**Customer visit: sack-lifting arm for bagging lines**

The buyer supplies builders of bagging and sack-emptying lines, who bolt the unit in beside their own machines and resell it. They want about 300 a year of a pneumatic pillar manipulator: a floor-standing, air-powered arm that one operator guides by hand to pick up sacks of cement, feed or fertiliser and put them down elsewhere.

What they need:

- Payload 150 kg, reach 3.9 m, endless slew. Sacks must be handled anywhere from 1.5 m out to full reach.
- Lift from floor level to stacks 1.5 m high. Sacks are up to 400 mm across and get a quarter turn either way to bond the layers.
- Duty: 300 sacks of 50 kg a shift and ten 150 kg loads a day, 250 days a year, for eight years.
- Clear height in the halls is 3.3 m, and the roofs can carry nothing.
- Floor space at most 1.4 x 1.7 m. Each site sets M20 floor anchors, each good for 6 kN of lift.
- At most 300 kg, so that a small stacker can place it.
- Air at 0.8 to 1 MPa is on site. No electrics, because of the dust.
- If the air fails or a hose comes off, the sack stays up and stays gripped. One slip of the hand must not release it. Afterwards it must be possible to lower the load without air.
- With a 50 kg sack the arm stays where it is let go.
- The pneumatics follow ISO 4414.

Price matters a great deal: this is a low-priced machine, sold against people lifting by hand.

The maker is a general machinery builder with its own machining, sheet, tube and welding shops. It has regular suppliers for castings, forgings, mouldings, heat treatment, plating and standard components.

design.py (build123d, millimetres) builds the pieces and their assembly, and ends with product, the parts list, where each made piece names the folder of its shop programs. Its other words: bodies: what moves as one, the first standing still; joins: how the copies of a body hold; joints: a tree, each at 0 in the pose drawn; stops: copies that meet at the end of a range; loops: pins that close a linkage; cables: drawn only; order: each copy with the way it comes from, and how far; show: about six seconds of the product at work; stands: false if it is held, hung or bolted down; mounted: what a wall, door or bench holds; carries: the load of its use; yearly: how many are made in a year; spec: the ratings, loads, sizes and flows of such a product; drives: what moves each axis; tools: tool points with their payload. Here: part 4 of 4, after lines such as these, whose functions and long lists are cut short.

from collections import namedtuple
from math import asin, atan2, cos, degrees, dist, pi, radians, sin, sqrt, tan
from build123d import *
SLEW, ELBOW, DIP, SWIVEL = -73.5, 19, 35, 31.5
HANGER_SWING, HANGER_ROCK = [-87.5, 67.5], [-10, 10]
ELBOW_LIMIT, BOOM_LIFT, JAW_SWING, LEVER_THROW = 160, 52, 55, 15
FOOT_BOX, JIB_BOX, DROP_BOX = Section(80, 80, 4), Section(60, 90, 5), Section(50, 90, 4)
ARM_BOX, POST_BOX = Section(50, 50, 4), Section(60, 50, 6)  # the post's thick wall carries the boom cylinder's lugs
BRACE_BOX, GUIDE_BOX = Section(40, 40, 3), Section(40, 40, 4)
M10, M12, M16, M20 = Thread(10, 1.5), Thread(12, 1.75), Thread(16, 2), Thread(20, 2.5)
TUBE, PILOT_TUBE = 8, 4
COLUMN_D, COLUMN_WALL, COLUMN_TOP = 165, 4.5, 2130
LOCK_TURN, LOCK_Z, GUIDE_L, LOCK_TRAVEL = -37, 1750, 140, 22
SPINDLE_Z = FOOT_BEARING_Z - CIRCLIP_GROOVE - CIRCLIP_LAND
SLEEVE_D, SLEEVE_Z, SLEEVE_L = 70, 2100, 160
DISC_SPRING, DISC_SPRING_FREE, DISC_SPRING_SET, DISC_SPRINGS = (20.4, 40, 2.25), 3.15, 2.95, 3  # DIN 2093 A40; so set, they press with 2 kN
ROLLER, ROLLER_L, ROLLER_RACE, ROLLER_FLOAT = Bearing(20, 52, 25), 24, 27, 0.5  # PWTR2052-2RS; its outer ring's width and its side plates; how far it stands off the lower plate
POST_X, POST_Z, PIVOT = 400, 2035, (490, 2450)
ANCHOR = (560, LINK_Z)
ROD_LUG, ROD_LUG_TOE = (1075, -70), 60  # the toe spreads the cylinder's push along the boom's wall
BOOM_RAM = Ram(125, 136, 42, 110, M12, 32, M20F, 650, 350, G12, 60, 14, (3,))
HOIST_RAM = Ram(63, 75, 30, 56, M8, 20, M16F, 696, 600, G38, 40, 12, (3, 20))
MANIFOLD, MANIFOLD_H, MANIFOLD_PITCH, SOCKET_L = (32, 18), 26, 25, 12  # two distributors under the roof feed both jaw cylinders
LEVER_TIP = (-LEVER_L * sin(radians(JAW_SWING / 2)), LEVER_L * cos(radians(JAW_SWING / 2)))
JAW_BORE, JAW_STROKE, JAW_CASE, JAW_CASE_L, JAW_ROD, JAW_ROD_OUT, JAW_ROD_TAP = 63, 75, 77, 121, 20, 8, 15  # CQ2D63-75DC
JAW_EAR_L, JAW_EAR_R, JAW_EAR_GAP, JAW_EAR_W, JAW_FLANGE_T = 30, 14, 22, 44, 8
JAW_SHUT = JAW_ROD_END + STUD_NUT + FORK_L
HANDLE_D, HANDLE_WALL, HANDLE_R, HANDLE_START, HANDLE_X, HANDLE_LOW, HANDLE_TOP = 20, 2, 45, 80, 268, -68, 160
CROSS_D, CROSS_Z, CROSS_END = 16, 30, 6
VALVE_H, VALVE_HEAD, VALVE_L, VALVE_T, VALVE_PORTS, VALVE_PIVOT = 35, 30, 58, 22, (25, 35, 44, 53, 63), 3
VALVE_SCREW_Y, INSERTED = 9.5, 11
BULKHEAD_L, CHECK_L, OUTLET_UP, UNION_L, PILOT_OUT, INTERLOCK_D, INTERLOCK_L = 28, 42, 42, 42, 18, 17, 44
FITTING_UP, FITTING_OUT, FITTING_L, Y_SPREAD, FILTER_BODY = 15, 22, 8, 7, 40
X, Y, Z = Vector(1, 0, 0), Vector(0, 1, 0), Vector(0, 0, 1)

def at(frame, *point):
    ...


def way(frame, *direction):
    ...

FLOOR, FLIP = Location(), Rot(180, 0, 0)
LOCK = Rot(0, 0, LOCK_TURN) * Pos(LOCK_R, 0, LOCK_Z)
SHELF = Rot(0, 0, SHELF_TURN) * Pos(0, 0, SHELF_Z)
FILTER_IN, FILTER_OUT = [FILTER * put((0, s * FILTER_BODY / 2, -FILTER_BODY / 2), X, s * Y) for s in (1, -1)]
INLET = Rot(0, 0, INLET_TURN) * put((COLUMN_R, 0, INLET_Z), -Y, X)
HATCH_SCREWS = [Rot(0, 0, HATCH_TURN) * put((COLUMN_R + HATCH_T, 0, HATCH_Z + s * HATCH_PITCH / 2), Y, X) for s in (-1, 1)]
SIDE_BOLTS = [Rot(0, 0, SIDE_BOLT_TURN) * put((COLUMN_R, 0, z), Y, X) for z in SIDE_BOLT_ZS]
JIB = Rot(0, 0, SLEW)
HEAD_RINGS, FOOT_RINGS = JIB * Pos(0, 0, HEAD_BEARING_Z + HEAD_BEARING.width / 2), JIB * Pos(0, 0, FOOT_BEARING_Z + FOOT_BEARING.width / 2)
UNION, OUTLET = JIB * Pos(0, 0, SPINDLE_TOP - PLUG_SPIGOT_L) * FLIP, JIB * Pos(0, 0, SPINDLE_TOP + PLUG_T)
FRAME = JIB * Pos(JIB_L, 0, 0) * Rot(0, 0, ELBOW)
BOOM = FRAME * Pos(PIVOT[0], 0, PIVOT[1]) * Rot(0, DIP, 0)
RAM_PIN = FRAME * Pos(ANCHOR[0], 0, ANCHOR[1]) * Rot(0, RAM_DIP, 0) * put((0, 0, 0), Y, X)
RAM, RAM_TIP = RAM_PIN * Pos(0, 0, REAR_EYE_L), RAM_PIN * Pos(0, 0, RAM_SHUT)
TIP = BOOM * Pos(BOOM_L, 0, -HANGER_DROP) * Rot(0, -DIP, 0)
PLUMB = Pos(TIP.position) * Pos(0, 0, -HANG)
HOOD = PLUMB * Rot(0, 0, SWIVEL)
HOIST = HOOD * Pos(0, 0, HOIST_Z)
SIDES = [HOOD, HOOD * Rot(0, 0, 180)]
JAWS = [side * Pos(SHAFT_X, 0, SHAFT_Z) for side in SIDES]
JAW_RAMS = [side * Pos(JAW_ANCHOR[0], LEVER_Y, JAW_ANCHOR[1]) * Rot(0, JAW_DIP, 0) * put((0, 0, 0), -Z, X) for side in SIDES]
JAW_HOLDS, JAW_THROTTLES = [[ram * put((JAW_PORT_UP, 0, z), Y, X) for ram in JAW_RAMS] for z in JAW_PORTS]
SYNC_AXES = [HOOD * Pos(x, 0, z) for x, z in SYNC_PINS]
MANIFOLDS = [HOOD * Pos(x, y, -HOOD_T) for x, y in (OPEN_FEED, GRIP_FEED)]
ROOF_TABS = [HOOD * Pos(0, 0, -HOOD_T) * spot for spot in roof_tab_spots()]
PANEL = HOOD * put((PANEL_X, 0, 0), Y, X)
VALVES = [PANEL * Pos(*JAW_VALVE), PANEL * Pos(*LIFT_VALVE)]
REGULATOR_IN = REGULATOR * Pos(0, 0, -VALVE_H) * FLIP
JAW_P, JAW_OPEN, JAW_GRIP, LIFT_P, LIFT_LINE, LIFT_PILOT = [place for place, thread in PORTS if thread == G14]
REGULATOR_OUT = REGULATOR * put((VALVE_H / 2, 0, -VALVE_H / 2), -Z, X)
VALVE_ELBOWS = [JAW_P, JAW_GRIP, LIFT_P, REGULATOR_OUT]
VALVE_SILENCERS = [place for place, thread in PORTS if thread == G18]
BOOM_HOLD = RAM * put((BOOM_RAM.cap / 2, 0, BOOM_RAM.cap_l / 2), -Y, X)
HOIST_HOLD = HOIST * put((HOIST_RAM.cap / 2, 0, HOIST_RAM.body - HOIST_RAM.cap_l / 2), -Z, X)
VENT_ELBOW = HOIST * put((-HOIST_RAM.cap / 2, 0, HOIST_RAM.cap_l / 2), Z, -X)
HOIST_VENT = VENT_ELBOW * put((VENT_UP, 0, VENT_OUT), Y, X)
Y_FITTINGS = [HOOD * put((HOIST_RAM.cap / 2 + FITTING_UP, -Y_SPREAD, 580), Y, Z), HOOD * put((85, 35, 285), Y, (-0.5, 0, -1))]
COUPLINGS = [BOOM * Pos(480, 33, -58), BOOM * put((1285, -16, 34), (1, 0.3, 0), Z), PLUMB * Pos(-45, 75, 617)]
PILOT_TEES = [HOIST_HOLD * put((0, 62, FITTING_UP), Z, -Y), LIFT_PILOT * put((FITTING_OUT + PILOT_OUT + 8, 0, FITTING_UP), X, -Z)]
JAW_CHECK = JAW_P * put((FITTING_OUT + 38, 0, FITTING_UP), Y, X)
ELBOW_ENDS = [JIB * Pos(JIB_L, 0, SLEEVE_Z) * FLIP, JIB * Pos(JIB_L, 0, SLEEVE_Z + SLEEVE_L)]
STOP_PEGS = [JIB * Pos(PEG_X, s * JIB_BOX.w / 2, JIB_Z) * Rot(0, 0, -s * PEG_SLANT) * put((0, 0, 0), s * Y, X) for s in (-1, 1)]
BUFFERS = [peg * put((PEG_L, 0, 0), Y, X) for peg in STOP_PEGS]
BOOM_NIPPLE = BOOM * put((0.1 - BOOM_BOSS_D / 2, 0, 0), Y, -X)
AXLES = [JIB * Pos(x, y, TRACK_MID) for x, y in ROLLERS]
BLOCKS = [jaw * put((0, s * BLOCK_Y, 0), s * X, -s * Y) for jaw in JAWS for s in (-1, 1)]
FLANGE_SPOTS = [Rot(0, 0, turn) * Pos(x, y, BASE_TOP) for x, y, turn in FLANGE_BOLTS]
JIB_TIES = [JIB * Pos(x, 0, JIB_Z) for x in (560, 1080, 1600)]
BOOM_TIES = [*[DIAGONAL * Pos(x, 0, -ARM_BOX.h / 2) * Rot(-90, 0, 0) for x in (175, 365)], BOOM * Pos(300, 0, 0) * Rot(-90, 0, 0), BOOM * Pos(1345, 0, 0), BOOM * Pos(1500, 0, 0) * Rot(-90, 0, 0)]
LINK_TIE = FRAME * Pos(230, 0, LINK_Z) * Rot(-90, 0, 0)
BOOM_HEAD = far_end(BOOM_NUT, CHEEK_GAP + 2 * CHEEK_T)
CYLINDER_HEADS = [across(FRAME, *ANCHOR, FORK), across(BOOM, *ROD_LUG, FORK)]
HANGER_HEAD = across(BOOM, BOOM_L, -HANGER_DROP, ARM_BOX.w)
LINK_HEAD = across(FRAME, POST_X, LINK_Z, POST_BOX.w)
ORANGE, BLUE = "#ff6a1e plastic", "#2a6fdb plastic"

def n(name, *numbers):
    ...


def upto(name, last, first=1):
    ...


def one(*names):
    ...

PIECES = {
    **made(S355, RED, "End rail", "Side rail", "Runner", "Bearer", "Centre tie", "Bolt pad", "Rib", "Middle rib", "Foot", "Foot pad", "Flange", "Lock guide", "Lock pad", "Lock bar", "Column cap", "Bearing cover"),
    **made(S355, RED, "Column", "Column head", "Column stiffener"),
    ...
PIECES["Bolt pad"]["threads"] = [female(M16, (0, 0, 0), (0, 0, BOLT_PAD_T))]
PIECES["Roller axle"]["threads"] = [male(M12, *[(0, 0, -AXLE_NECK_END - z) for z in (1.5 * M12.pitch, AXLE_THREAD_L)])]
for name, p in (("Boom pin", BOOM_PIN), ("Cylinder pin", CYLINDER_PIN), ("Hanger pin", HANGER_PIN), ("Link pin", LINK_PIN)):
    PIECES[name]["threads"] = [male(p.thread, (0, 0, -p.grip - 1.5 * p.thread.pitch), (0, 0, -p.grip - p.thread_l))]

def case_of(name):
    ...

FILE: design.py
def rod_of(name, pistons=1):
    return upto(f"{name} piston", pistons) + one(f"{name} rod") + upto(f"{name} seal", 2)


def valve_of(name):
    return one(f"{name} head", f"{name} body", f"{name} lever")


BOOM_ROD = rod_of("Boom cylinder", 2) + one("Boom cylinder stop tube")
BODIES = {
    "base": one("Column"),
    "lock bar": one("Lock bar"),
    "lock screw": one("Lock screw"),
    "jib": one("Jib beam", "Spindle", "Elbow sleeve", "Drop post", "Brace", "Brace stub", "Knee packer", "Lower roller plate", "Upper roller plate", "Grease nipple") + upto("Stop peg", 2) + upto("Elbow buffer", 2)
    + one("Head bearing inner ring", "Foot bearing inner ring", "Circlip", "Spindle cap", "Outlet elbow", "Union stem") + upto("Cap screw", 2) + upto("Elbow bearing", 2) + upto("Elbow seal", 2) + one("Elbow spacer")
    + upto("Roller inner ring", 2) + upto("Roller axle", 2) + upto("Axle nut", 2) + n("Wedge washer M12", 5, 6) + upto("Jib tie", 3),
    **{f"roller {k}": n("Roller", k) for k in (1, 2)},
    "elbow frame": one("Post", "Upper arm", "Diagonal", "Elbow pin", "Lower link", "Link boss", "Link sleeve", "Pivot sleeve", "Lock nut M20", "Link pin", "Boom pin", "Cylinder pin", "Rear eye ball", "Washer M10", "Lock nut M10", "Link tie", "End cap", "Post cap")
    + [copy for name in ("Cheek", "Anchor lug", "Boom tie", "Brake lining") for copy in upto(name, 2)] + upto("Disc spring", DISC_SPRINGS) + n("Washer M16", 1, 3) + n("Lock nut M16", 1, 3),
    "boom": one("Boom", "Boom boss", "Hanger pin", "Washer M12", "Lock nut M12", "Boom rod ball", "Hoist rod ball") + upto("Tube coupling", 2) + upto("Boom bush", 2) + upto("Rod lug", 2) + upto("Hanger spacer", 2)
    + n("Grease nipple", 2) + n("Cylinder pin", 2) + n("Washer M16", 2) + n("Lock nut M16", 2) + n("Boom tie", 3, 4, 5),
    "boom cylinder": case_of("Boom cylinder") + one("Rear eye plate", "Rear eye", "Rear eye ring", "Boom holding valve", "Boom silencer") + upto("Rear eye screw", 4) + upto("Wedge washer M12", 4),
    "boom rod": BOOM_ROD + one("Boom rod nut", "Boom rod end"),
    "hanger": rod_of("Hoist cylinder") + one("Hoist rod nut", "Hoist rod end"),
    "gripper": one("Hood roof", "Hood side", "Mirrored hood side", "Saddle", "Handle", "Cross bar", "Valve plate", "Hoist holding valve", "Hoist silencer", "Balance regulator", "Lift check valve", "Jaw check valve")
    + one("Release interlock", "Vent elbow", "Lift throttle", "Pilot elbow") + upto("Pilot tee", 2) + upto("Distributor", 2) + upto("Roof tab", 4) + upto("Slope screw", 4) + upto("Roof screw", 4) + upto("Roof bolt", 4) + upto("Saddle bolt", 4)
    + case_of("Hoist cylinder") + valve_of("Jaw valve")[:2] + valve_of("Lift valve")[:2] + upto("Jaw cylinder lug", 2) + upto("Anchor pin", 2) + upto("Anchor clip", 2)
    + upto("Bearing block", 4) + upto("Jaw bearing ring", 4) + upto("Block bolt", 8) + upto("Handle bolt", 8) + upto("Clinch nut", 8) + upto("Sill bar", 2) + upto("Lug beam", 2) + upto("Wedge washer M8", 4)
    + upto("Valve screw", 4) + upto("Handle pad", 2) + upto("Handle plug", 2) + upto("Elbow fitting", 4) + upto("Panel nut", 3) + upto("Valve silencer", 4) + upto("Y fitting", 2) + n("Tube coupling", 3),
    **{f"jaw {k}": [f"{name}-{k}" for name in ("Jaw", "Jaw shaft", "Jaw lever", "Link arm")] + n("Jaw bearing ball", 2 * k - 1, 2 * k) for k in (1, 2)},
    "jaw link": upto("Jaw link", 2) + n("Clevis pin", 3, 4) + n("E-clip", 3, 4),
    **{f"jaw cylinder {k}": n("Jaw cylinder", k) + n("Grip check valve", k) + n("Jaw throttle", k) for k in (1, 2)},
    **{f"jaw rod {k}": [f"{name}-{k}" for name in ("Jaw cylinder rod", "Jaw rod stud", "Jaw rod nut", "Clevis", "Clevis pin", "E-clip")] for k in (1, 2)},
    "union": one("Union head"),
    "jaw handle": one("Jaw valve lever"),
    "lift handle": one("Lift valve lever"),
}


def joined(how, these, those):
    return [[a, b, how] for a in these for b in those]


def paired(how, these, those):
    return [[a, b, how] for a, b in zip(these, those)]


JOINS = [  # all welds are MIG
    *joined("weld", upto("End rail", 2), upto("Side rail", 2) + upto("Runner", 2)),
    *joined("weld", upto("Bearer", 2) + one("Centre tie"), upto("Runner", 2)),
    *paired("weld", upto("Bolt pad", 8), n("Runner", 2, 2) + n("Bearer", 2, 2) + n("Runner", 1, 1) + n("Bearer", 1, 1)),
    *[join for k in (1, 2) for join in joined("weld", n("Rib", 2 * k - 1, 2 * k) + n("Middle rib", k), n("Runner", k) + n("Side rail", k))],
    *paired("weld", upto("Foot", 4), n("End rail", 1, 2, 1, 2)),
    *paired("weld", upto("Foot", 4), n("Side rail", 1, 1, 2, 2)),
    *paired("weld", upto("Foot", 4), upto("Foot pad", 4)),
    *joined("weld", one("Column"), one("Flange", "Column stiffener", "Track ring", "Filter shelf", "Lock guide") + upto("Gusset", 4) + upto("Lock ear", 2)),
    *joined("weld", one("Column head"), one("Track ring", "Column cap")),
    *joined("weld", one("Flange"), upto("Gusset", 4)),
    *joined("weld", one("Lock guide"), one("Lock pad", "Lock foot") + upto("Lock ear", 2)),
    *joined("press", one("Bearing cover"), one("Lip seal")),
    *joined("weld", one("Jib beam"), one("Spindle", "Elbow sleeve", "Drop post", "Knee packer") + upto("Stop peg", 2)),
    *joined("weld", one("Brace stub"), one("Elbow sleeve", "Knee packer", "Brace")),
    *joined("weld", one("Drop post"), one("Brace", "Lower roller plate", "Upper roller plate")),
    *joined("press", one("Spindle"), one("Head bearing inner ring", "Foot bearing inner ring")),
    *joined("snap", one("Spindle"), one("Circlip")),
    *joined("press", one("Elbow sleeve"), upto("Elbow bearing", 2) + upto("Elbow seal", 2)),
    *joined("weld", one("Upper arm"), one("Post", "Diagonal", "Elbow pin", "End cap")),
    *joined("weld", one("Post"), one("Diagonal", "Post cap") + upto("Cheek", 2) + upto("Anchor lug", 2)),
    *joined("weld", one("Lower link"), one("Link boss", "Link sleeve")),
    *joined("weld", one("Boom"), one("Boom boss") + upto("Rod lug", 2)),
    *joined("weld", one("Rear eye"), one("Rear eye plate")),
    *joined("press", one("Rear eye"), one("Rear eye ring")),
    *joined("press", one("Boom boss"), upto("Boom bush", 2)),
    *joined("weld", one("Hood roof"), one("Hood side", "Mirrored hood side") + upto("Lug beam", 2) + upto("Jaw cylinder lug", 2)),
    *joined("weld", upto("Lug beam", 2), one("Hood side", "Mirrored hood side")),
    *paired("weld", upto("Lug beam", 2), upto("Jaw cylinder lug", 2)),
    *paired("weld", upto("Sill bar", 2), one("Hood side", "Mirrored hood side")),
    *joined("weld", one("Mirrored hood side"), upto("Roof tab", 2)),
    *joined("weld", one("Hood side"), upto("Roof tab", 4, 3)),
    *joined("press", one("Mirrored hood side"), upto("Clinch nut", 4)),
    *joined("press", one("Hood side"), upto("Clinch nut", 8, 5)),
    *paired("press", upto("Bearing block", 4), upto("Jaw bearing ring", 4)),
    *joined("weld", one("Handle"), one("Cross bar", "Valve plate") + upto("Handle pad", 2)),
    *joined("weld", one("Cross bar"), one("Valve plate")),
    *paired("weld", upto("Jaw", 2), upto("Jaw shaft", 2)),
    *paired("weld", upto("Jaw", 2), upto("Jaw lever", 2)),
    *paired("weld", upto("Jaw shaft", 2), upto("Jaw lever", 2)),
    *paired("weld", upto("Jaw shaft", 2), upto("Link arm", 2)),
    *joined("press", one("Handle"), upto("Handle plug", 2)),
    *paired("press", one("Boom cylinder front cap", "Hoist cylinder front cap"), one("Boom cylinder wiper", "Hoist cylinder wiper")),  # as the cylinders' maker holds them
    *joined("tie", one("Jib beam"), upto("Jib tie", 3)),
    *paired("tie", one("Diagonal", "Diagonal", "Boom", "Boom", "Boom", "Lower link"), upto("Boom tie", 5) + one("Link tie")),
]


def joint(name, kind, on, moves, frame, axis, **more):
    return {"name": name, "type": kind, "on": on, "moves": moves, "at": at(frame, 0, 0, 0), "axis": way(frame, *axis), **more}


JOINTS = [
    joint("slew", "hinge", "base", "jib", HEAD_RINGS, Z, holds_by="hand"),
    joint("elbow", "hinge", "jib", "elbow frame", FRAME * Pos(0, 0, SLEEVE_Z + SLEEVE_L / 2), Z, range=[-ELBOW_LIMIT - ELBOW, ELBOW_LIMIT - ELBOW], holds_by="hand"),  # it turns against its drag brake
    joint("boom", "hinge", "elbow frame", "boom", BOOM, -Y, range=[0, BOOM_LIFT]),
    joint("hanger", "ball", "boom", "hanger", TIP, Y, range={"turn": HANGER_SWING, "tilt": HANGER_ROCK, "lean": HANGER_ROCK}, holds_by="hand"),  # its weight keeps it plumb
    # The tubes let the gripper turn about half a turn each way, not all round. With the boom down, the floor ends the stroke early
    joint("hoist", "turn-slide", "hanger", "gripper", HOIST * Pos(0, 0, HOIST_RAM.body), -Z, range=[0, HOIST_RAM.stroke], after={"boom": 20, "hanger.turn": 20}),
    joint("jaw 1", "hinge", "gripper", "jaw 1", JAWS[0], Y, range=[0, JAW_SWING]),
    joint("jaw 2", "hinge", "gripper", "jaw 2", JAWS[1], Y),  # the link takes it through the same range
    joint("jaw link", "hinge", "jaw 2", "jaw link", SYNC_AXES[1], Y),
    joint("boom cylinder", "hinge", "elbow frame", "boom cylinder", RAM_PIN, X),
    joint("boom rod", "slide", "boom cylinder", "boom rod", RAM * Pos(0, 0, BOOM_RAM.body), Z),
    *[joint(f"jaw cylinder {k}", "hinge", "gripper", f"jaw cylinder {k}", ram, Y) for k, ram in enumerate(JAW_RAMS, 1)],
    *[joint(f"jaw rod {k}", "slide", f"jaw cylinder {k}", f"jaw rod {k}", ram * Pos(0, 0, JAW_EAR_L + JAW_CASE_L), Z) for k, ram in enumerate(JAW_RAMS, 1)],
    *[joint(f"roller {k}", "hinge", "jib", f"roller {k}", axle, Z) for k, axle in enumerate(AXLES, 1)],
    *[joint(f"{name.lower()} handle", "hinge", "gripper", f"{name.lower()} handle", valve * Pos(0, 0, VALVE_PIVOT), Y, range=[-LEVER_THROW, LEVER_THROW], holds_by=one(f"{name} valve head", f"{name} valve lever")) for name, valve in zip(("Jaw", "Lift"), VALVES)],
    joint("union", "hinge", "jib", "union", UNION * Pos(0, 0, UNION_L / 3), -Z),
    joint("lock screw", "screw", "base", "lock screw", LOCK * Pos(0, GUIDE_BOX.w / 2, 0), Y, pitch=M10.pitch, range=[0, 3240], comes_out=True),
    joint("slew lock", "slide", "base", "lock bar", LOCK, Z, range=[0, LOCK_TRAVEL], after={"slew": LOCK_TURN - SLEW, "lock screw": 180}, holds_by=one("Lock screw", "Lock bar")),
]


def step(names, frame=FLOOR, direction=Z, travel=60):
    return {"put": names, "from": way(frame, *direction), "travel": travel}


def threaded_in(names, frame, *moves):
    """Brought in round corners; the moves run from its place outward."""
    return {"put": names, "path": [way(frame, *move) for move in moves]}


def first(*names):
    return {"put": list(names)}


def group(name, *steps):
    return {"group": name, "steps": list(steps)}


def along(names, places, travel, direction=Z):
    """Each copy comes in along the axis of its own place."""
    return [step([name], place, direction, travel) for name, place in zip(names, places)]


def pinned(name, head, travel, washer_copy, nut_copy):
    return [step([name], head, Z, travel), step([washer_copy], head, -Z, 32), step([nut_copy], head, -Z, 30)]


def tied(names):
    return {"put": names, "in_place": "tied"}


ORDER = [
    group("base frame", first("Runner-1"), step(upto("Bearer", 2) + one("Centre tie"), FLOOR, X), step(["Runner-2"], FLOOR, X),
          *[threaded_in([f"Bolt pad-{k}"], spot, -40 * X, 100 * Z) for k, spot in enumerate(FLANGE_SPOTS, 1)], step(upto("Rib", 4) + upto("Middle rib", 2), travel=100), *along(upto("Side rail", 2), [FLOOR * Rot(0, 0, 180), FLOOR], 60, X),
          *along(upto("End rail", 2), [FLOOR * Rot(0, 0, 180), FLOOR], 60, Y), step(upto("Foot", 4), FLOOR, -Z), step(upto("Foot pad", 4), FLOOR, -Z)),
    group("slew head", first("Track ring-1"), step(["Column head-1"]), step(["Column cap-1"])),  # ground as one, before it goes on the column
    group("column", first("Column-1"), step(["Column stiffener-1"], FLOOR, -Z, 240), step(["Flange-1"], FLOOR, -Z), *along(upto("Gusset", 4), [Rot(0, 0, 45 + 90 * k) for k in range(4)], 150, X), step(["@slew head"]),
          step(["Filter shelf-1"], SHELF, X), step(["Lock guide-1"], LOCK, X), step(["Lock ear-1"], LOCK, -Y), step(one("Lock pad") + n("Lock ear", 2), LOCK, Y), step(["Lock foot-1"], LOCK, -Z)),
    group("jib", first("Jib beam-1"), *along(upto("Stop peg", 2), STOP_PEGS, 30, X), step(["Spindle-1"], JIB, -X), step(["Knee packer-1"], JIB, -Z), step(["Brace stub-1"], JIB, -Z), step(["Elbow sleeve-1"], JIB, X), step(["Drop post-1"], JIB, -Z),
          step(["Brace-1"], JIB, Y), step(["Upper roller plate-1"], JIB, -Z, 80), step(["Lower roller plate-1"], JIB, -Z)),
    group("elbow frame", first("Upper arm-1"), step(["Elbow pin-1"], FRAME, -Z, 70), step(["End cap-1"], FRAME, -X), step(["Post-1"], FRAME, X), step(["Post cap-1"]), step(["Diagonal-1"], FRAME, Y),
          *[step(n("Cheek", k), FRAME, s * Y) for k, s in ((1, -1), (2, 1))], step(upto("Anchor lug", 2), FRAME, X)),
    group("link", first("Lower link-1"), step(["Link boss-1"], FRAME, -X), step(["Link sleeve-1"], FRAME, Y)),
    group("boom", first("Boom-1"), step(["Boom boss-1"], BOOM, Y), step(upto("Rod lug", 2), BOOM, -Z), step(["Boom bush-1"], BOOM, -Y, 30), step(["Boom bush-2"], BOOM, Y, 30), step(["Pivot sleeve-1"], BOOM, Y),
          step(["Grease nipple-2"], BOOM_NIPPLE, Z, 20)),
    group("near side", first("Mirrored hood side-1"), step(upto("Clinch nut", 4), HOOD, Y, 10), step(["Sill bar-2"], HOOD, Y), step(upto("Roof tab", 2), HOOD, Y)),
    group("far side", first("Hood side-1"), step(upto("Clinch nut", 8, 5), HOOD, -Y, 10), step(["Sill bar-1"], HOOD, -Y), step(upto("Roof tab", 4, 3), HOOD, -Y)),
    group("hood", first("Hood roof-1"), step(upto("Lug beam", 2), HOOD, -Z, 100), step(upto("Jaw cylinder lug", 2), HOOD, -Z, 100), step(["@far side"], HOOD, Y), step(["@near side"], HOOD, -Y),
          *along(upto("Slope screw", 4), ROOF_TABS, 15)),
    group("handle", first("Handle-1"), step(["Handle pad-1"], HOOD, Y, 20), step(["Handle pad-2"], HOOD, -Y, 20), {**step(["Cross bar-1"], HOOD, X), "turn": {"at": at(HOOD, HANDLE_X, 0, CROSS_Z), "axis": way(HOOD, *X), "angle": 20}}, step(["Valve plate-1"], HOOD, -X)),
    *[group(f"block {k}", first(f"Bearing block-{k}"), step(n("Jaw bearing ring", k) + n("Jaw bearing ball", k), block, Z, 20)) for k, block in enumerate(BLOCKS, 1)],
    *[group(f"jaw {k}", first(f"Jaw shaft-{k}"), step(n("Link arm", k), jaw, Y, 140), step(n("Jaw lever", k), jaw, -Y), step(n("Jaw", k), jaw, X),
            *[step([f"@block {j}"], jaw, s * Y, 30) for j, s in ((2 * k - 1, -1), (2 * k, 1))]) for k, jaw in enumerate(JAWS, 1)],
    group("jaws", first("@jaw 1"), step(upto("Jaw link", 2), HOOD, -X), step(["Clevis pin-3"], HOOD, Y, 30), step(["E-clip-3"], HOOD, Z, 30)),
    group("cover", first("Bearing cover-1"), step(["Lip seal-1"], FLOOR, -Z, 20)),
    group("jib with bearings", first("@jib"), step(["@cover"], FLOOR, -Z, 280), step(one("Head bearing inner ring", "Head bearing outer ring"), FLOOR, -Z, 270),
          step(one("Foot bearing inner ring", "Foot bearing outer ring"), FLOOR, -Z, 50), step(["Circlip-1"], FLOOR, -Z, 20), step(["Elbow bearing-1"], FLOOR, -Z, 50), step(["Elbow spacer-1"], travel=130), step(["Elbow bearing-2"], travel=50), *along(upto("Elbow seal", 2), ELBOW_ENDS, 20), step(["Grease nipple-1"], JIB, Y, 15),
          *[step(n("Roller", k) + n("Roller inner ring", k), JIB, s * Y, 70) for k, s in ((1, -1), (2, 1))], step(upto("Roller axle", 2), FLOOR, -Z, 80), step(n("Wedge washer M12", 5, 6), travel=20), step(upto("Axle nut", 2), travel=20), *along(upto("Elbow buffer", 2), BUFFERS, 25)),
    group("spindle cap", first("Spindle cap-1"), step(one("Union stem", "Union head"), UNION, Z, 15), step(["Outlet elbow-1"], travel=15)),
    group("rear eye", first("Rear eye plate-1"), step(["Rear eye-1"], RAM, -Z, 20), step(one("Rear eye ring", "Rear eye ball"), RAM, X, 30)),
    group("boom cylinder", first(*case_of("Boom cylinder"), *BOOM_ROD), step(["@rear eye"], RAM, -Z, 20), step(upto("Wedge washer M12", 4), RAM, -Z, 10), step(upto("Rear eye screw", 4), RAM, -Z, 45),
          step(["Boom rod nut-1"], RAM, Z, 50), step(one("Boom rod end", "Boom rod ball"), RAM, Z, 40), step(one("Boom holding valve", "Boom silencer"), RAM, X, 20)),
    *[group(f"jaw cylinder {k}", first(f"Jaw cylinder-{k}", f"Jaw cylinder rod-{k}"), step(n("Jaw rod stud", k), ram, Z, 30), step(n("Jaw rod nut", k), ram, Z, 30), step(n("Clevis", k), ram, Z, 30), step(n("Grip check valve", k) + n("Jaw throttle", k), ram, X, 15)) for k, ram in enumerate(JAW_RAMS, 1)],
    *[group(f"{name.lower()} valve", first(*valve_of(f"{name} valve")), step(n("Valve screw", k, k + 1), PANEL, -X, 35)) for name, k in (("Jaw", 1), ("Lift", 3))],
    group("controls", first("@handle"), step(upto("Handle plug", 2), HOOD, -X, 20), step(["@jaw valve"], PANEL, -Z), step(["@lift valve"], PANEL, -Z), *along(one("Lift throttle", "Pilot elbow", "Release interlock"), [LIFT_LINE, LIFT_PILOT, JAW_OPEN], 9),
          step(["Balance regulator-1"], PANEL, -Z), step(upto("Panel nut", 3), PANEL), *along(upto("Elbow fitting", 4), VALVE_ELBOWS, 9), *along(upto("Valve silencer", 4), VALVE_SILENCERS, 8), step(["Lift check valve-1"], REGULATOR_IN, Z, 15)),
    group("hoist", first(*case_of("Hoist cylinder"), *rod_of("Hoist cylinder")), step(["Vent elbow-1"], VENT_ELBOW, Z, 15), step(["Hoist silencer-1"], HOIST_VENT, Z, 15)),
    group("gripper", first("@hood"), threaded_in(["Saddle-1"], HOOD, -94 * Z, 260 * X), step(upto("Roof bolt", 4), travel=30),
          step(["@hoist"]), step(upto("Wedge washer M8", 4), HOOD, -Z, 160), step(upto("Saddle bolt", 4), HOOD, -Z, 160),
          step(upto("Distributor", 2), HOOD, -Z, 190), step(upto("Roof screw", 4), travel=15), step(["Hoist holding valve-1"], HOOD, X, 20), step(["Hoist rod nut-1"]), step(one("Hoist rod end", "Hoist rod ball")),
          *[s for k, side in enumerate(SIDES, 1) for s in (threaded_in([f"@jaw cylinder {k}"], side, -38 * Z, 30 * Y, -150 * Z), threaded_in(n("Anchor pin", k), side, 55 * Y, -150 * Z), threaded_in(n("Anchor clip", k), JAW_RAMS[k - 1], 50 * X, -100 * Z))],
          *[threaded_in([name], side, 5 * Z, reach * X) for name, side, reach in zip(("@jaws", "@jaw 2"), SIDES, (340, 130))], step(upto("Block bolt", 8), HOOD, -Z, 30),
          threaded_in(["Clevis pin-4"], HOOD, 30 * Y, -30 * Z), step(["E-clip-4"], HOOD, -Z, 30),
          *[s for k, side in enumerate(SIDES, 1) for s in (threaded_in(n("Clevis pin", k), side, 30 * Y, -150 * Z), threaded_in(n("E-clip", k), JAW_RAMS[k - 1], 30 * X, 130 * Z))],
          step(["@controls"], HOOD, X, 150), step(upto("Handle bolt", 4), HOOD, -Y, 25), step(upto("Handle bolt", 8, 5), HOOD, Y, 25)),
    first("@base frame"), step(["@column"]), step(upto("Wedge washer M16", 8), travel=10), step(upto("Flange bolt", 8)),
    *along(upto("Side bolt", 2), SIDE_BOLTS, 20), step(["Inlet union-1"], INLET, Z, 35), step(["Filter regulator-1"], FLOOR, -Z), step(["Filter nut-1"]), step(["Shut-off valve-1"], FILTER_IN, Z, 15), step(["Straight fitting-1"], FILTER_OUT, Z, 15),
    step(["Lock bar-1"], travel=150), step(["Lock screw-1"], LOCK, Y, 25),
    step(["@jib with bearings"], travel=300), step(upto("Cover screw", 4), travel=25),
    # The riser tube hangs from the union as the cap goes on, and is pushed into the inlet union through the hatch
    step(["@spindle cap"], travel=70), step(upto("Cap screw", 2), travel=25), step(["Hatch cover-1"], HATCH_SCREWS[0], Z, 20), step(upto("Hatch screw", 2), HATCH_SCREWS[0], Z, 15),
    step(["Brake lining-2"], travel=20), step(["@elbow frame"], travel=300), step(["Brake lining-1"], FLOOR, -Z, 130), step(["@link"], FLOOR, -Z, 130),
    # The elbow's nut takes up the end play and sets the brake; only then is the link bolted, at the height that it has found
    *[step([name], FLOOR, -Z, 50) for name in upto("Disc spring", DISC_SPRINGS) + one("Lock nut M20")], *pinned("Link pin-1", LINK_HEAD, 75, "Washer M10-1", "Lock nut M10-1"),
    step(["@boom"], BOOM, X, 90), *pinned("Boom pin-1", BOOM_HEAD, 110, "Washer M16-3", "Lock nut M16-3"),
    step(["@boom cylinder"], RAM, -Y, 100), *[s for k, head in enumerate(CYLINDER_HEADS, 1) for s in pinned(f"Cylinder pin-{k}", head, 75, f"Washer M16-{k}", f"Lock nut M16-{k}")],
    step(["@gripper"], BOOM, X, 90), step(upto("Hanger spacer", 2), BOOM, X, 50), *pinned("Hanger pin-1", HANGER_HEAD, 80, "Washer M12-1", "Lock nut M12-1"),
    step(upto("Y fitting", 2), HOOD, X, 100), step(upto("Pilot tee", 2), HOOD, Y, 100), step(upto("Tube coupling", 2), FRAME, Y, 100), step(["Tube coupling-3"], PLUMB, Y, 100),
    step(["Jaw check valve-1"], travel=60), tied(upto("Jib tie", 3) + upto("Boom tie", 5) + one("Link tie")),
]


def via(body, frame, *points):
    return [[body, at(frame, *point), None] for point in points]


def straight(body, frame, point, direction):
    return [[body, at(frame, *point), way(frame, *direction)]]


def leaves(body, fitting, point, direction):
    """The tube's end is pushed into the fitting, whose mouth is at point."""
    return straight(body, fitting, Vector(point) - direction * INSERTED, direction) + straight(body, fitting, point, direction)


def enters(body, fitting, point, direction):
    return straight(body, fitting, point, -direction) + straight(body, fitting, Vector(point) - direction * INSERTED, -direction)


def under(body, tie, section, side=0, d=TUBE, direction=X):
    return straight(body, tie, (0, side * (TUBE / 2 + 0.3), section.h / 2 + d / 2 + 0.5), direction)


def slack_loop(start, out, back):
    """It stands out behind the hoist, and gives the stroke its length of tube."""
    turn = (Vector(out) + Vector(back)) / 2 + Y * (dist(out, back) / 2)
    return via(G, PLUMB, start) + straight(G, PLUMB, out, Y) + straight(G, PLUMB, turn, (Vector(back) - Vector(out)).normalized()) + straight(G, PLUMB, back, -Y)


def elbow_loop():
    """It bows out beside the elbow, and gives the tube the length to lie round the frame's tail when the arm is folded to the right"""
    return via("elbow frame", FRAME, (-130, 95, 2314), (-100, 170, 2320), (-45, 205, 2325), (10, 170, 2328), (30, 95, 2330), (80, 47, 2338))


def service_loop(k):
    """It bows out behind the boom's pivot, and gives the boom's whole lift its length of tube; k counts the tubes that lie side by side."""
    aside = 9 * k
    return (via("elbow frame", FRAME, (388, 50, 2430 + aside), (428 + aside, 108, 2390 + aside), (478 + aside, 150, 2305 + aside))
            + via("boom", BOOM, (150, 122, -102 + 1.5 * aside), (222, 56, -40 + 1.5 * aside)))


def tube(finish, *stretches, d=TUBE):
    """A polyurethane tube; between its fittings and ties it runs on smoothly."""
    spots = [spot for stretch in stretches for spot in stretch]
    for before, spot, after in zip(spots, spots[1:], spots[2:]):
        come, go = Vector(spot[1]) - Vector(before[1]), Vector(after[1]) - Vector(spot[1])
        spot[2] = spot[2] or [round(v, 3) for v in (come.normalized() * go.length + go.normalized() * come.length).normalized()]
    return {"d": d, "finish": finish, "through": spots}


ELBOW_MOUTH = ((FITTING_OUT, 0, FITTING_UP), X)
LOAD_MOUTH = ((FITTING_OUT + 6, 0, FITTING_UP), X)
HOLD_PILOT, THROTTLE_PILOT, INTERLOCK_PILOT = ((0, 8 + PILOT_OUT, FITTING_UP), Y), ((0, -4 - PILOT_OUT, FITTING_UP), -Y), ((0, 0, INTERLOCK_L), Z)
FEED_IN = ((0, 0, SOCKET_L), Z)
FEED_INNER, FEED_OUTER = [((s * Y_SPREAD, 0, -MANIFOLD_H - SOCKET_L), -Z) for s in (-1, 1)]
Y_STEM, Y_ONE, Y_TWO = ((0, 0, -FITTING_OUT), -Z), ((-Y_SPREAD, 0, FITTING_OUT), Z), ((Y_SPREAD, 0, FITTING_OUT), Z)
BACK, AHEAD = ((-FITTING_OUT, 0, 0), -X), ((FITTING_OUT, 0, 0), X)
PILOT_BACK, PILOT_AHEAD, PILOT_BRANCH = [(direction * PILOT_OUT, direction) for direction in (-X, X, Z)]
G = "gripper"

# Air, the only supply: 0.8 to 1 MPa from the shop for the rated load (0.6 MPa lifts about 120 kg), about 300 l/min, in 8 x 5.5 tube. There are no electrics.
#   supply (orange): venting shut-off valve, filter regulator (0.8 MPa), inlet union, riser, rotary union, jib, boom, then the two check valves at the handle
#   lift (blue): balance regulator, lift valve, throttle, a Y to the holding valves on the hoist's rod side and the boom cylinder's rear.
#       The regulator is locked at what the sacks need, 0.5 MPa for 50 kg and 0.8 for 150, and limits the load. The lever is held to run; let go,
#       it vents the line and the pilot, and both holding valves shut, as they do when a tube or the supply fails. The throttle keeps the line at what
#       the moving cylinder needs: the empty gripper draws in before the boom rises, and with a heavy sack the boom rises first.
#       The idle ends breathe through throttles, which limit the speed of a stroke. They do not catch the jump of the gripper if a sack tears
#   pilot (thin): from the lift valve, only while it is held to lower; it opens both holding valves and the release interlock
#   jaws (orange): jaw valve; to grip (detent), through a distributor and the check valve in each cylinder's rear port, which keeps the grip whatever
#       tube fails; to open (held), through the interlock and a distributor to the rod ends, and from there to the check valves' pilots.
#       The interlock is shut without its pilot, so opening takes both hands, one on each lever. The closed centre keeps the rod ends filled,
#       and the throttles in all four ports meter the air that leaves, 0.8 s a stroke
#   without air: the button on each holding valve lets that cylinder's air out slowly: the boom's first, then the hoist's, then the jaws'
#       once the sack lies; the jaw lever, moved to grip, vents the rod ends
CABLES = [
    tube(ORANGE, leaves("base", FILTER_OUT, (0, 0, FITTING_OUT), Z),
         via("base", FLOOR, (80, 126, 598), (88, 92, 520), (122, 10, 430), (129, -70, 339), (105, -170, 283), (40, -230, 225), (-52, -265, 184), (-165, -290, 168), (-275, -268, 170), (-322, -205, 186), (-260, -158, 204), (-140, -160, 212), (-62, -146, 220)),
         enters("base", INLET, (0, 0, FITTING_OUT), Z)),
    tube(ORANGE, leaves("base", INLET, (0, 0, -BULKHEAD_L), -Z), straight("base", FLOOR, (0, 0, 290), Z), straight("base", FLOOR, (0, 0, SPINDLE_Z), Z), enters("union", UNION, (0, 0, UNION_L), Z)),
    tube(ORANGE, leaves("jib", OUTLET, (FITTING_OUT, 0, OUTLET_UP), X), via("jib", JIB, (190, 0, 2306), (400, 0, 2270)), *[under("jib", tie, JIB_BOX) for tie in JIB_TIES], via("jib", JIB, (1750, 0, 2278), (1900, 5, 2305)),
         elbow_loop(), *[under("elbow frame", tie, ARM_BOX, 1) for tie in BOOM_TIES[:2]], service_loop(0),
         under("boom", BOOM_TIES[2], ARM_BOX, 1), via("boom", BOOM, (385, 33, -32)), enters("boom", COUPLINGS[0], *BACK)),
    tube(ORANGE, leaves("boom", COUPLINGS[0], *AHEAD), via("boom", BOOM, (580, 33, -54), (690, 34, -18), (812, 34, 26), (920, 32, 40), (1080, 28, 34)), under("boom", BOOM_TIES[3], ARM_BOX, 1),
         via("boom", BOOM, (1425, 32, 27)), under("boom", BOOM_TIES[4], ARM_BOX, 1), via("boom", PLUMB, (30, 44, 756), (20, 100, 716)), slack_loop((-50, 280, 672), (-82, 445, 634), (-133, 445, 592)), via(G, PLUMB, (-126, 268, 597), (-120, 130, 603)), enters(G, COUPLINGS[2], *BACK)),
    tube(ORANGE, leaves(G, COUPLINGS[2], *AHEAD), via(G, PLUMB, (55, 78, 620), (134, 78, 608), (189, 78, 548), (210, 78, 481), (188, 80, 407), (122, 84, 348)), enters(G, Y_FITTINGS[1], *Y_STEM)),
    tube(ORANGE, leaves(G, Y_FITTINGS[1], *Y_ONE), via(G, HOOD, (67, 30, 215), (95, 48, 167)), enters(G, JAW_CHECK, (0, 0, FITTING_OUT + 2), Z)),
    tube(ORANGE, leaves(G, JAW_CHECK, (0, 0, -FITTING_OUT - 2), -Z), enters(G, JAW_P, *ELBOW_MOUTH)),
    tube(ORANGE, leaves(G, Y_FITTINGS[1], *Y_TWO), via(G, HOOD, (72, 60, 205), (112, 104, 142)), enters(G, REGULATOR_IN, (0, 0, CHECK_L), Z)),
    tube(ORANGE, leaves(G, REGULATOR_OUT, *ELBOW_MOUTH), via(G, HOOD, (164, 180, 73)), enters(G, LIFT_P, *ELBOW_MOUTH)),
    tube(BLUE, leaves(G, LIFT_LINE, *ELBOW_MOUTH), via(G, HOOD, (170, 124, 100), (135, 72, 122), (92, 12, 200), (54, -7, 330)), enters(G, Y_FITTINGS[0], *Y_STEM)),
    tube(BLUE, leaves(G, Y_FITTINGS[0], *Y_TWO), enters(G, HOIST_HOLD, *LOAD_MOUTH)),

    tube(BLUE, leaves("boom cylinder", BOOM_HOLD, *LOAD_MOUTH), via("elbow frame", FRAME, (535, 74, 1945), (389, 54, 1975), (258, 44, 2040), (190, 44, 2132), (218, 46, 2207), (300, 48, 2250), (415, 48, 2244), (457, 48, 2174), (408, 44, 2101), (320, 28, 2066)),
         under("elbow frame", LINK_TIE, BRACE_BOX, direction=-X), via("elbow frame", FRAME, (150, 30, 2100), (85, 35, 2180), (50, 35, 2270), (78, 33, 2335)), *[under("elbow frame", tie, ARM_BOX, -1) for tie in BOOM_TIES[:2]],
         service_loop(1), under("boom", BOOM_TIES[2], ARM_BOX, -1),
         via("boom", BOOM, (450, 32, 28), (580, 0, 50), (690, -38, 62), (770, -50, 30), (880, -70, 0), (998, -76, -20), (1124, -65, -9), (1210, -42, 20)), enters("boom", COUPLINGS[1], *BACK)),
    tube(BLUE, leaves("boom", COUPLINGS[1], *AHEAD), under("boom", BOOM_TIES[3], ARM_BOX, -1), via("boom", BOOM, (1425, 26, 44)), under("boom", BOOM_TIES[4], ARM_BOX, -1), via("boom", PLUMB, (46, 36, 774), (38, 112, 720)),
         slack_loop((-44, 288, 682), (-80, 455, 646), (-136, 455, 604)), via(G, PLUMB, (-112, 268, 612), (-50, 140, 642), (30, 98, 672), (82, 42, 672)), enters(G, Y_FITTINGS[0], *Y_ONE)),
    tube(BLUE, leaves(G, LIFT_PILOT, *ELBOW_MOUTH), enters(G, PILOT_TEES[1], *PILOT_BACK), d=PILOT_TUBE),
    tube(BLUE, leaves(G, PILOT_TEES[1], *PILOT_BRANCH), via(G, HOOD, (196, 138, 46), (208, 92, 32), (230, 60, 32)), enters(G, JAW_OPEN, *INTERLOCK_PILOT), d=PILOT_TUBE),
    tube(BLUE, leaves(G, PILOT_TEES[1], *PILOT_AHEAD), via(G, HOOD, (148, 138, 100), (124, 80, 118), (86, 18, 198), (56, 2, 330), (66, 26, 520), (92, 58, 625)), enters(G, PILOT_TEES[0], *PILOT_AHEAD), d=PILOT_TUBE),
    tube(BLUE, leaves(G, PILOT_TEES[0], *PILOT_BRANCH), enters(G, HOIST_HOLD, *HOLD_PILOT), d=PILOT_TUBE),
    tube(BLUE, leaves("boom cylinder", BOOM_HOLD, *HOLD_PILOT), via("elbow frame", FRAME, (500, 84, 2080), (400, 72, 2135), (310, 64, 2225), (240, 54, 2300), (255, 40, 2375)), under("elbow frame", BOOM_TIES[1], ARM_BOX, 2.5, PILOT_TUBE), service_loop(-1), under("boom", BOOM_TIES[2], ARM_BOX, 2.5, PILOT_TUBE),
         via("boom", BOOM, (385, 37, -39), (480, 44, -58), (580, 40, -54), (690, 41, -18), (812, 41, 26), (920, 39, 40), (1080, 35, 34)), under("boom", BOOM_TIES[3], ARM_BOX, 2.5, PILOT_TUBE),
         via("boom", BOOM, (1425, 38, 21)), under("boom", BOOM_TIES[4], ARM_BOX, 2.5, PILOT_TUBE), via("boom", PLUMB, (23, 44, 755), (10, 98, 718)), slack_loop((-54, 276, 666), (-85, 442, 627), (-127, 442, 587)), via(G, PLUMB, (-119, 268, 594), (-105, 110, 622), (-65, 52, 648)),
         enters(G, PILOT_TEES[0], *PILOT_BACK), d=PILOT_TUBE),
    tube(ORANGE, leaves(G, JAW_OPEN, *ELBOW_MOUTH), via(G, HOOD, (130, 38, 80)), enters(G, MANIFOLDS[0], *FEED_IN)),
    tube(ORANGE, leaves(G, JAW_GRIP, *ELBOW_MOUTH), via(G, HOOD, (125, 68, 96), (80, 48, 68)), enters(G, MANIFOLDS[1], *FEED_IN)),
    tube(ORANGE, leaves(G, MANIFOLDS[1], *FEED_OUTER), via(G, HOOD, (77, 24, -97)), enters("jaw cylinder 2", JAW_HOLDS[1], *LOAD_MOUTH)),
    tube(ORANGE, leaves(G, MANIFOLDS[1], *FEED_INNER), via(G, HOOD, (46, 33, -76), (7, 32, -86), (-54, 6, -96)), enters("jaw cylinder 1", JAW_HOLDS[0], *LOAD_MOUTH)),
    tube(ORANGE, leaves(G, MANIFOLDS[0], *FEED_OUTER), via(G, HOOD, (62, -16, -88)), enters("jaw cylinder 1", JAW_THROTTLES[0], *ELBOW_MOUTH)),
    tube(ORANGE, leaves(G, MANIFOLDS[0], *FEED_INNER), via(G, HOOD, (46, 16, -94), (-2, 28, -114)), enters("jaw cylinder 2", JAW_THROTTLES[1], *ELBOW_MOUTH)),
    *[tube(BLUE, leaves(f"jaw cylinder {k}", throttle, *THROTTLE_PILOT), enters(f"jaw cylinder {k}", hold, *HOLD_PILOT), d=PILOT_TUBE) for k, (throttle, hold) in enumerate(zip(JAW_THROTTLES, JAW_HOLDS), 1)],
]

# 150 kg asks 1780 N of the hoist (0.63 MPa), 2950 N m of the level boom (0.57 to 0.63 MPa from bottom to top), and 125 N m of each jaw without friction.
# The hanger's ball passes no moment, so the load acts at the boom's tip at any stroke of the hoist; a swing of 10 degrees out of plumb asks 3450 N m at most.
# The drives' peak is what 0.8 MPa gives; seals and pivots take a tenth of it in motion.
# The speeds hold with a 50 kg sack; with 150 kg the tubes pass air for about half of them.
PAYLOAD, SACK_Z, WORKING_MPA, PEAK_MPA, EFFICIENCY = 150, -300, 0.8, 1.0, 0.9
LEVEL_RAM = Vector(*PIVOT) + Vector(*ROD_LUG) - Vector(*ANCHOR)
BOOM_LEVER = Vector(*ROD_LUG).cross(LEVEL_RAM.normalized()).length / 1000  # m, with the boom level
JAW_LEVER = LEVER_TIP[1] / 1000  # m, with the jaws shut


def drive(name, by, area, speed):
    return {"joint": name, "by": by, "rated": round(area * WORKING_MPA * EFFICIENCY), "peak": round(area * WORKING_MPA), "speed": speed}


def area(bore, rod=0):
    return pi / 4 * (bore**2 - rod**2)


def arm(slew, elbow, boom, drop, swivel):
    return {"slew": slew, "union": -slew, **{f"roller {k}": round(slew * COLUMN_D / ROLLER.d) for k in (1, 2)}, "elbow": elbow, "boom": boom,
            "hanger.turn": boom, "hanger.tilt": 0, "hanger.lean": 0, "hoist.slide": drop, "hoist.turn": swivel}


PICK, DRAWN_IN, RAISED, SWUNG, PLACE = arm(0, 0, 0, 330, 30), arm(0, 0, 12, 0, 30), arm(0, 0, 45, 0, 30), arm(75, -85, 45, 0, -45), arm(75, -85, 10, 0, -45)


product = {
    "name": "Pneumatic pillar manipulator for sacks",
    "yearly": 300,
    "pieces": PIECES,
    "bodies": BODIES,
    "joins": JOINS,
    "joints": JOINTS,
    "loops": [{"between": ["boom rod", "boom"], "at": at(RAM_TIP, 0, 0, 0), "axis": way(RAM_TIP, *X)},
              *[{"between": [f"jaw rod {k}", f"jaw {k}"], "at": at(ram, 0, 0, JAW_SHUT), "axis": way(ram, *Y)} for k, ram in enumerate(JAW_RAMS, 1)],
              {"between": ["jaw link", "jaw 1"], "at": at(SYNC_AXES[0], 0, 0, 0), "axis": way(SYNC_AXES[0], *Y)}],
    "stops": [*[{"joint": "elbow", "at": s * ELBOW_LIMIT - ELBOW, "between": one("Post") + n("Elbow buffer", k)} for k, s in ((1, -1), (2, 1))],
              *[{"joint": "hanger.turn", "at": end, "between": one("Hoist rod end", "Boom")} for end in HANGER_SWING],
              *[{"joint": "slew lock", "at": end, "between": one("Lock bar", "Lock screw")} for end in (0, LOCK_TRAVEL)],
              *[{"joint": f"{name.lower()} handle", "at": s * LEVER_THROW, "between": one(f"{name} valve lever", f"{name} valve head")} for name in ("Jaw", "Lift") for s in (-1, 1)]],
    "drives": [drive("boom", one("Boom cylinder barrel", "Boom cylinder rod"), area(BOOM_RAM.bore) * BOOM_LEVER, 11),
               drive("hoist.slide", one("Hoist cylinder barrel", "Hoist cylinder rod"), area(HOIST_RAM.bore, HOIST_RAM.rod), 200),
               drive("jaw 1", one("Jaw cylinder", "Jaw cylinder rod"), 2 * area(JAW_BORE) * JAW_LEVER, 70)],  # the linked jaws are one axis: this cylinder and its twin on the other jaw give half each
    "tools": [{"on": "Hood roof-1", "at": at(HOOD, 0, 0, SACK_Z), "payload_kg": PAYLOAD}],  # the sack's centre, between the jaws
    "cables": CABLES,
    "order": ORDER,
    "show": [
        {"move": {**PICK, "lift handle": -LEVER_THROW}, "seconds": 0.7},
        {"move": {**PICK, "jaw 1": JAW_SWING, "jaw handle": LEVER_THROW, "lift handle": 0}, "seconds": 0.8},
        {"move": {**DRAWN_IN, "lift handle": LEVER_THROW}, "seconds": 0.8},
        {"move": RAISED, "seconds": 1.0},
        {"move": {**SWUNG, "lift handle": 0}, "seconds": 1.6},
        {"move": {**PLACE, "lift handle": -LEVER_THROW}, "seconds": 0.8},
        {"move": {**PLACE, "jaw 1": 0, "jaw handle": -LEVER_THROW, "lift handle": -LEVER_THROW}, "seconds": 0.8},
    ],
    "carries": [{"on": upto("Jaw", 2), "newtons": round(PAYLOAD * 9.81)}],
    "stands": False,
    "mounted": upto("Foot pad", 4),  # by four M20 anchors of the site, each good for 6 kN of lift: it does not stand without them
    "spec": {
        "grams": 250000,
        "flows": [{"of": "air", "bar": 10 * PEAK_MPA, "in": at(FILTER_IN, 0, 0, 70), "out": at(FILTER_OUT, 0, 0, FITTING_OUT - 4), "bore": 5},
                  {"of": "air", "bar": 10 * PEAK_MPA, "in": at(INLET, 0, 0, FITTING_OUT - 4), "out": at(INLET, 0, 0, 4 - BULKHEAD_L), "bore": 5},
                  {"of": "air", "bar": 10 * PEAK_MPA, "in": at(UNION, 0, 0, UNION_L - INSERTED), "out": at(OUTLET, FITTING_OUT - 4, 0, OUTLET_UP), "bore": 5}],
    },
}
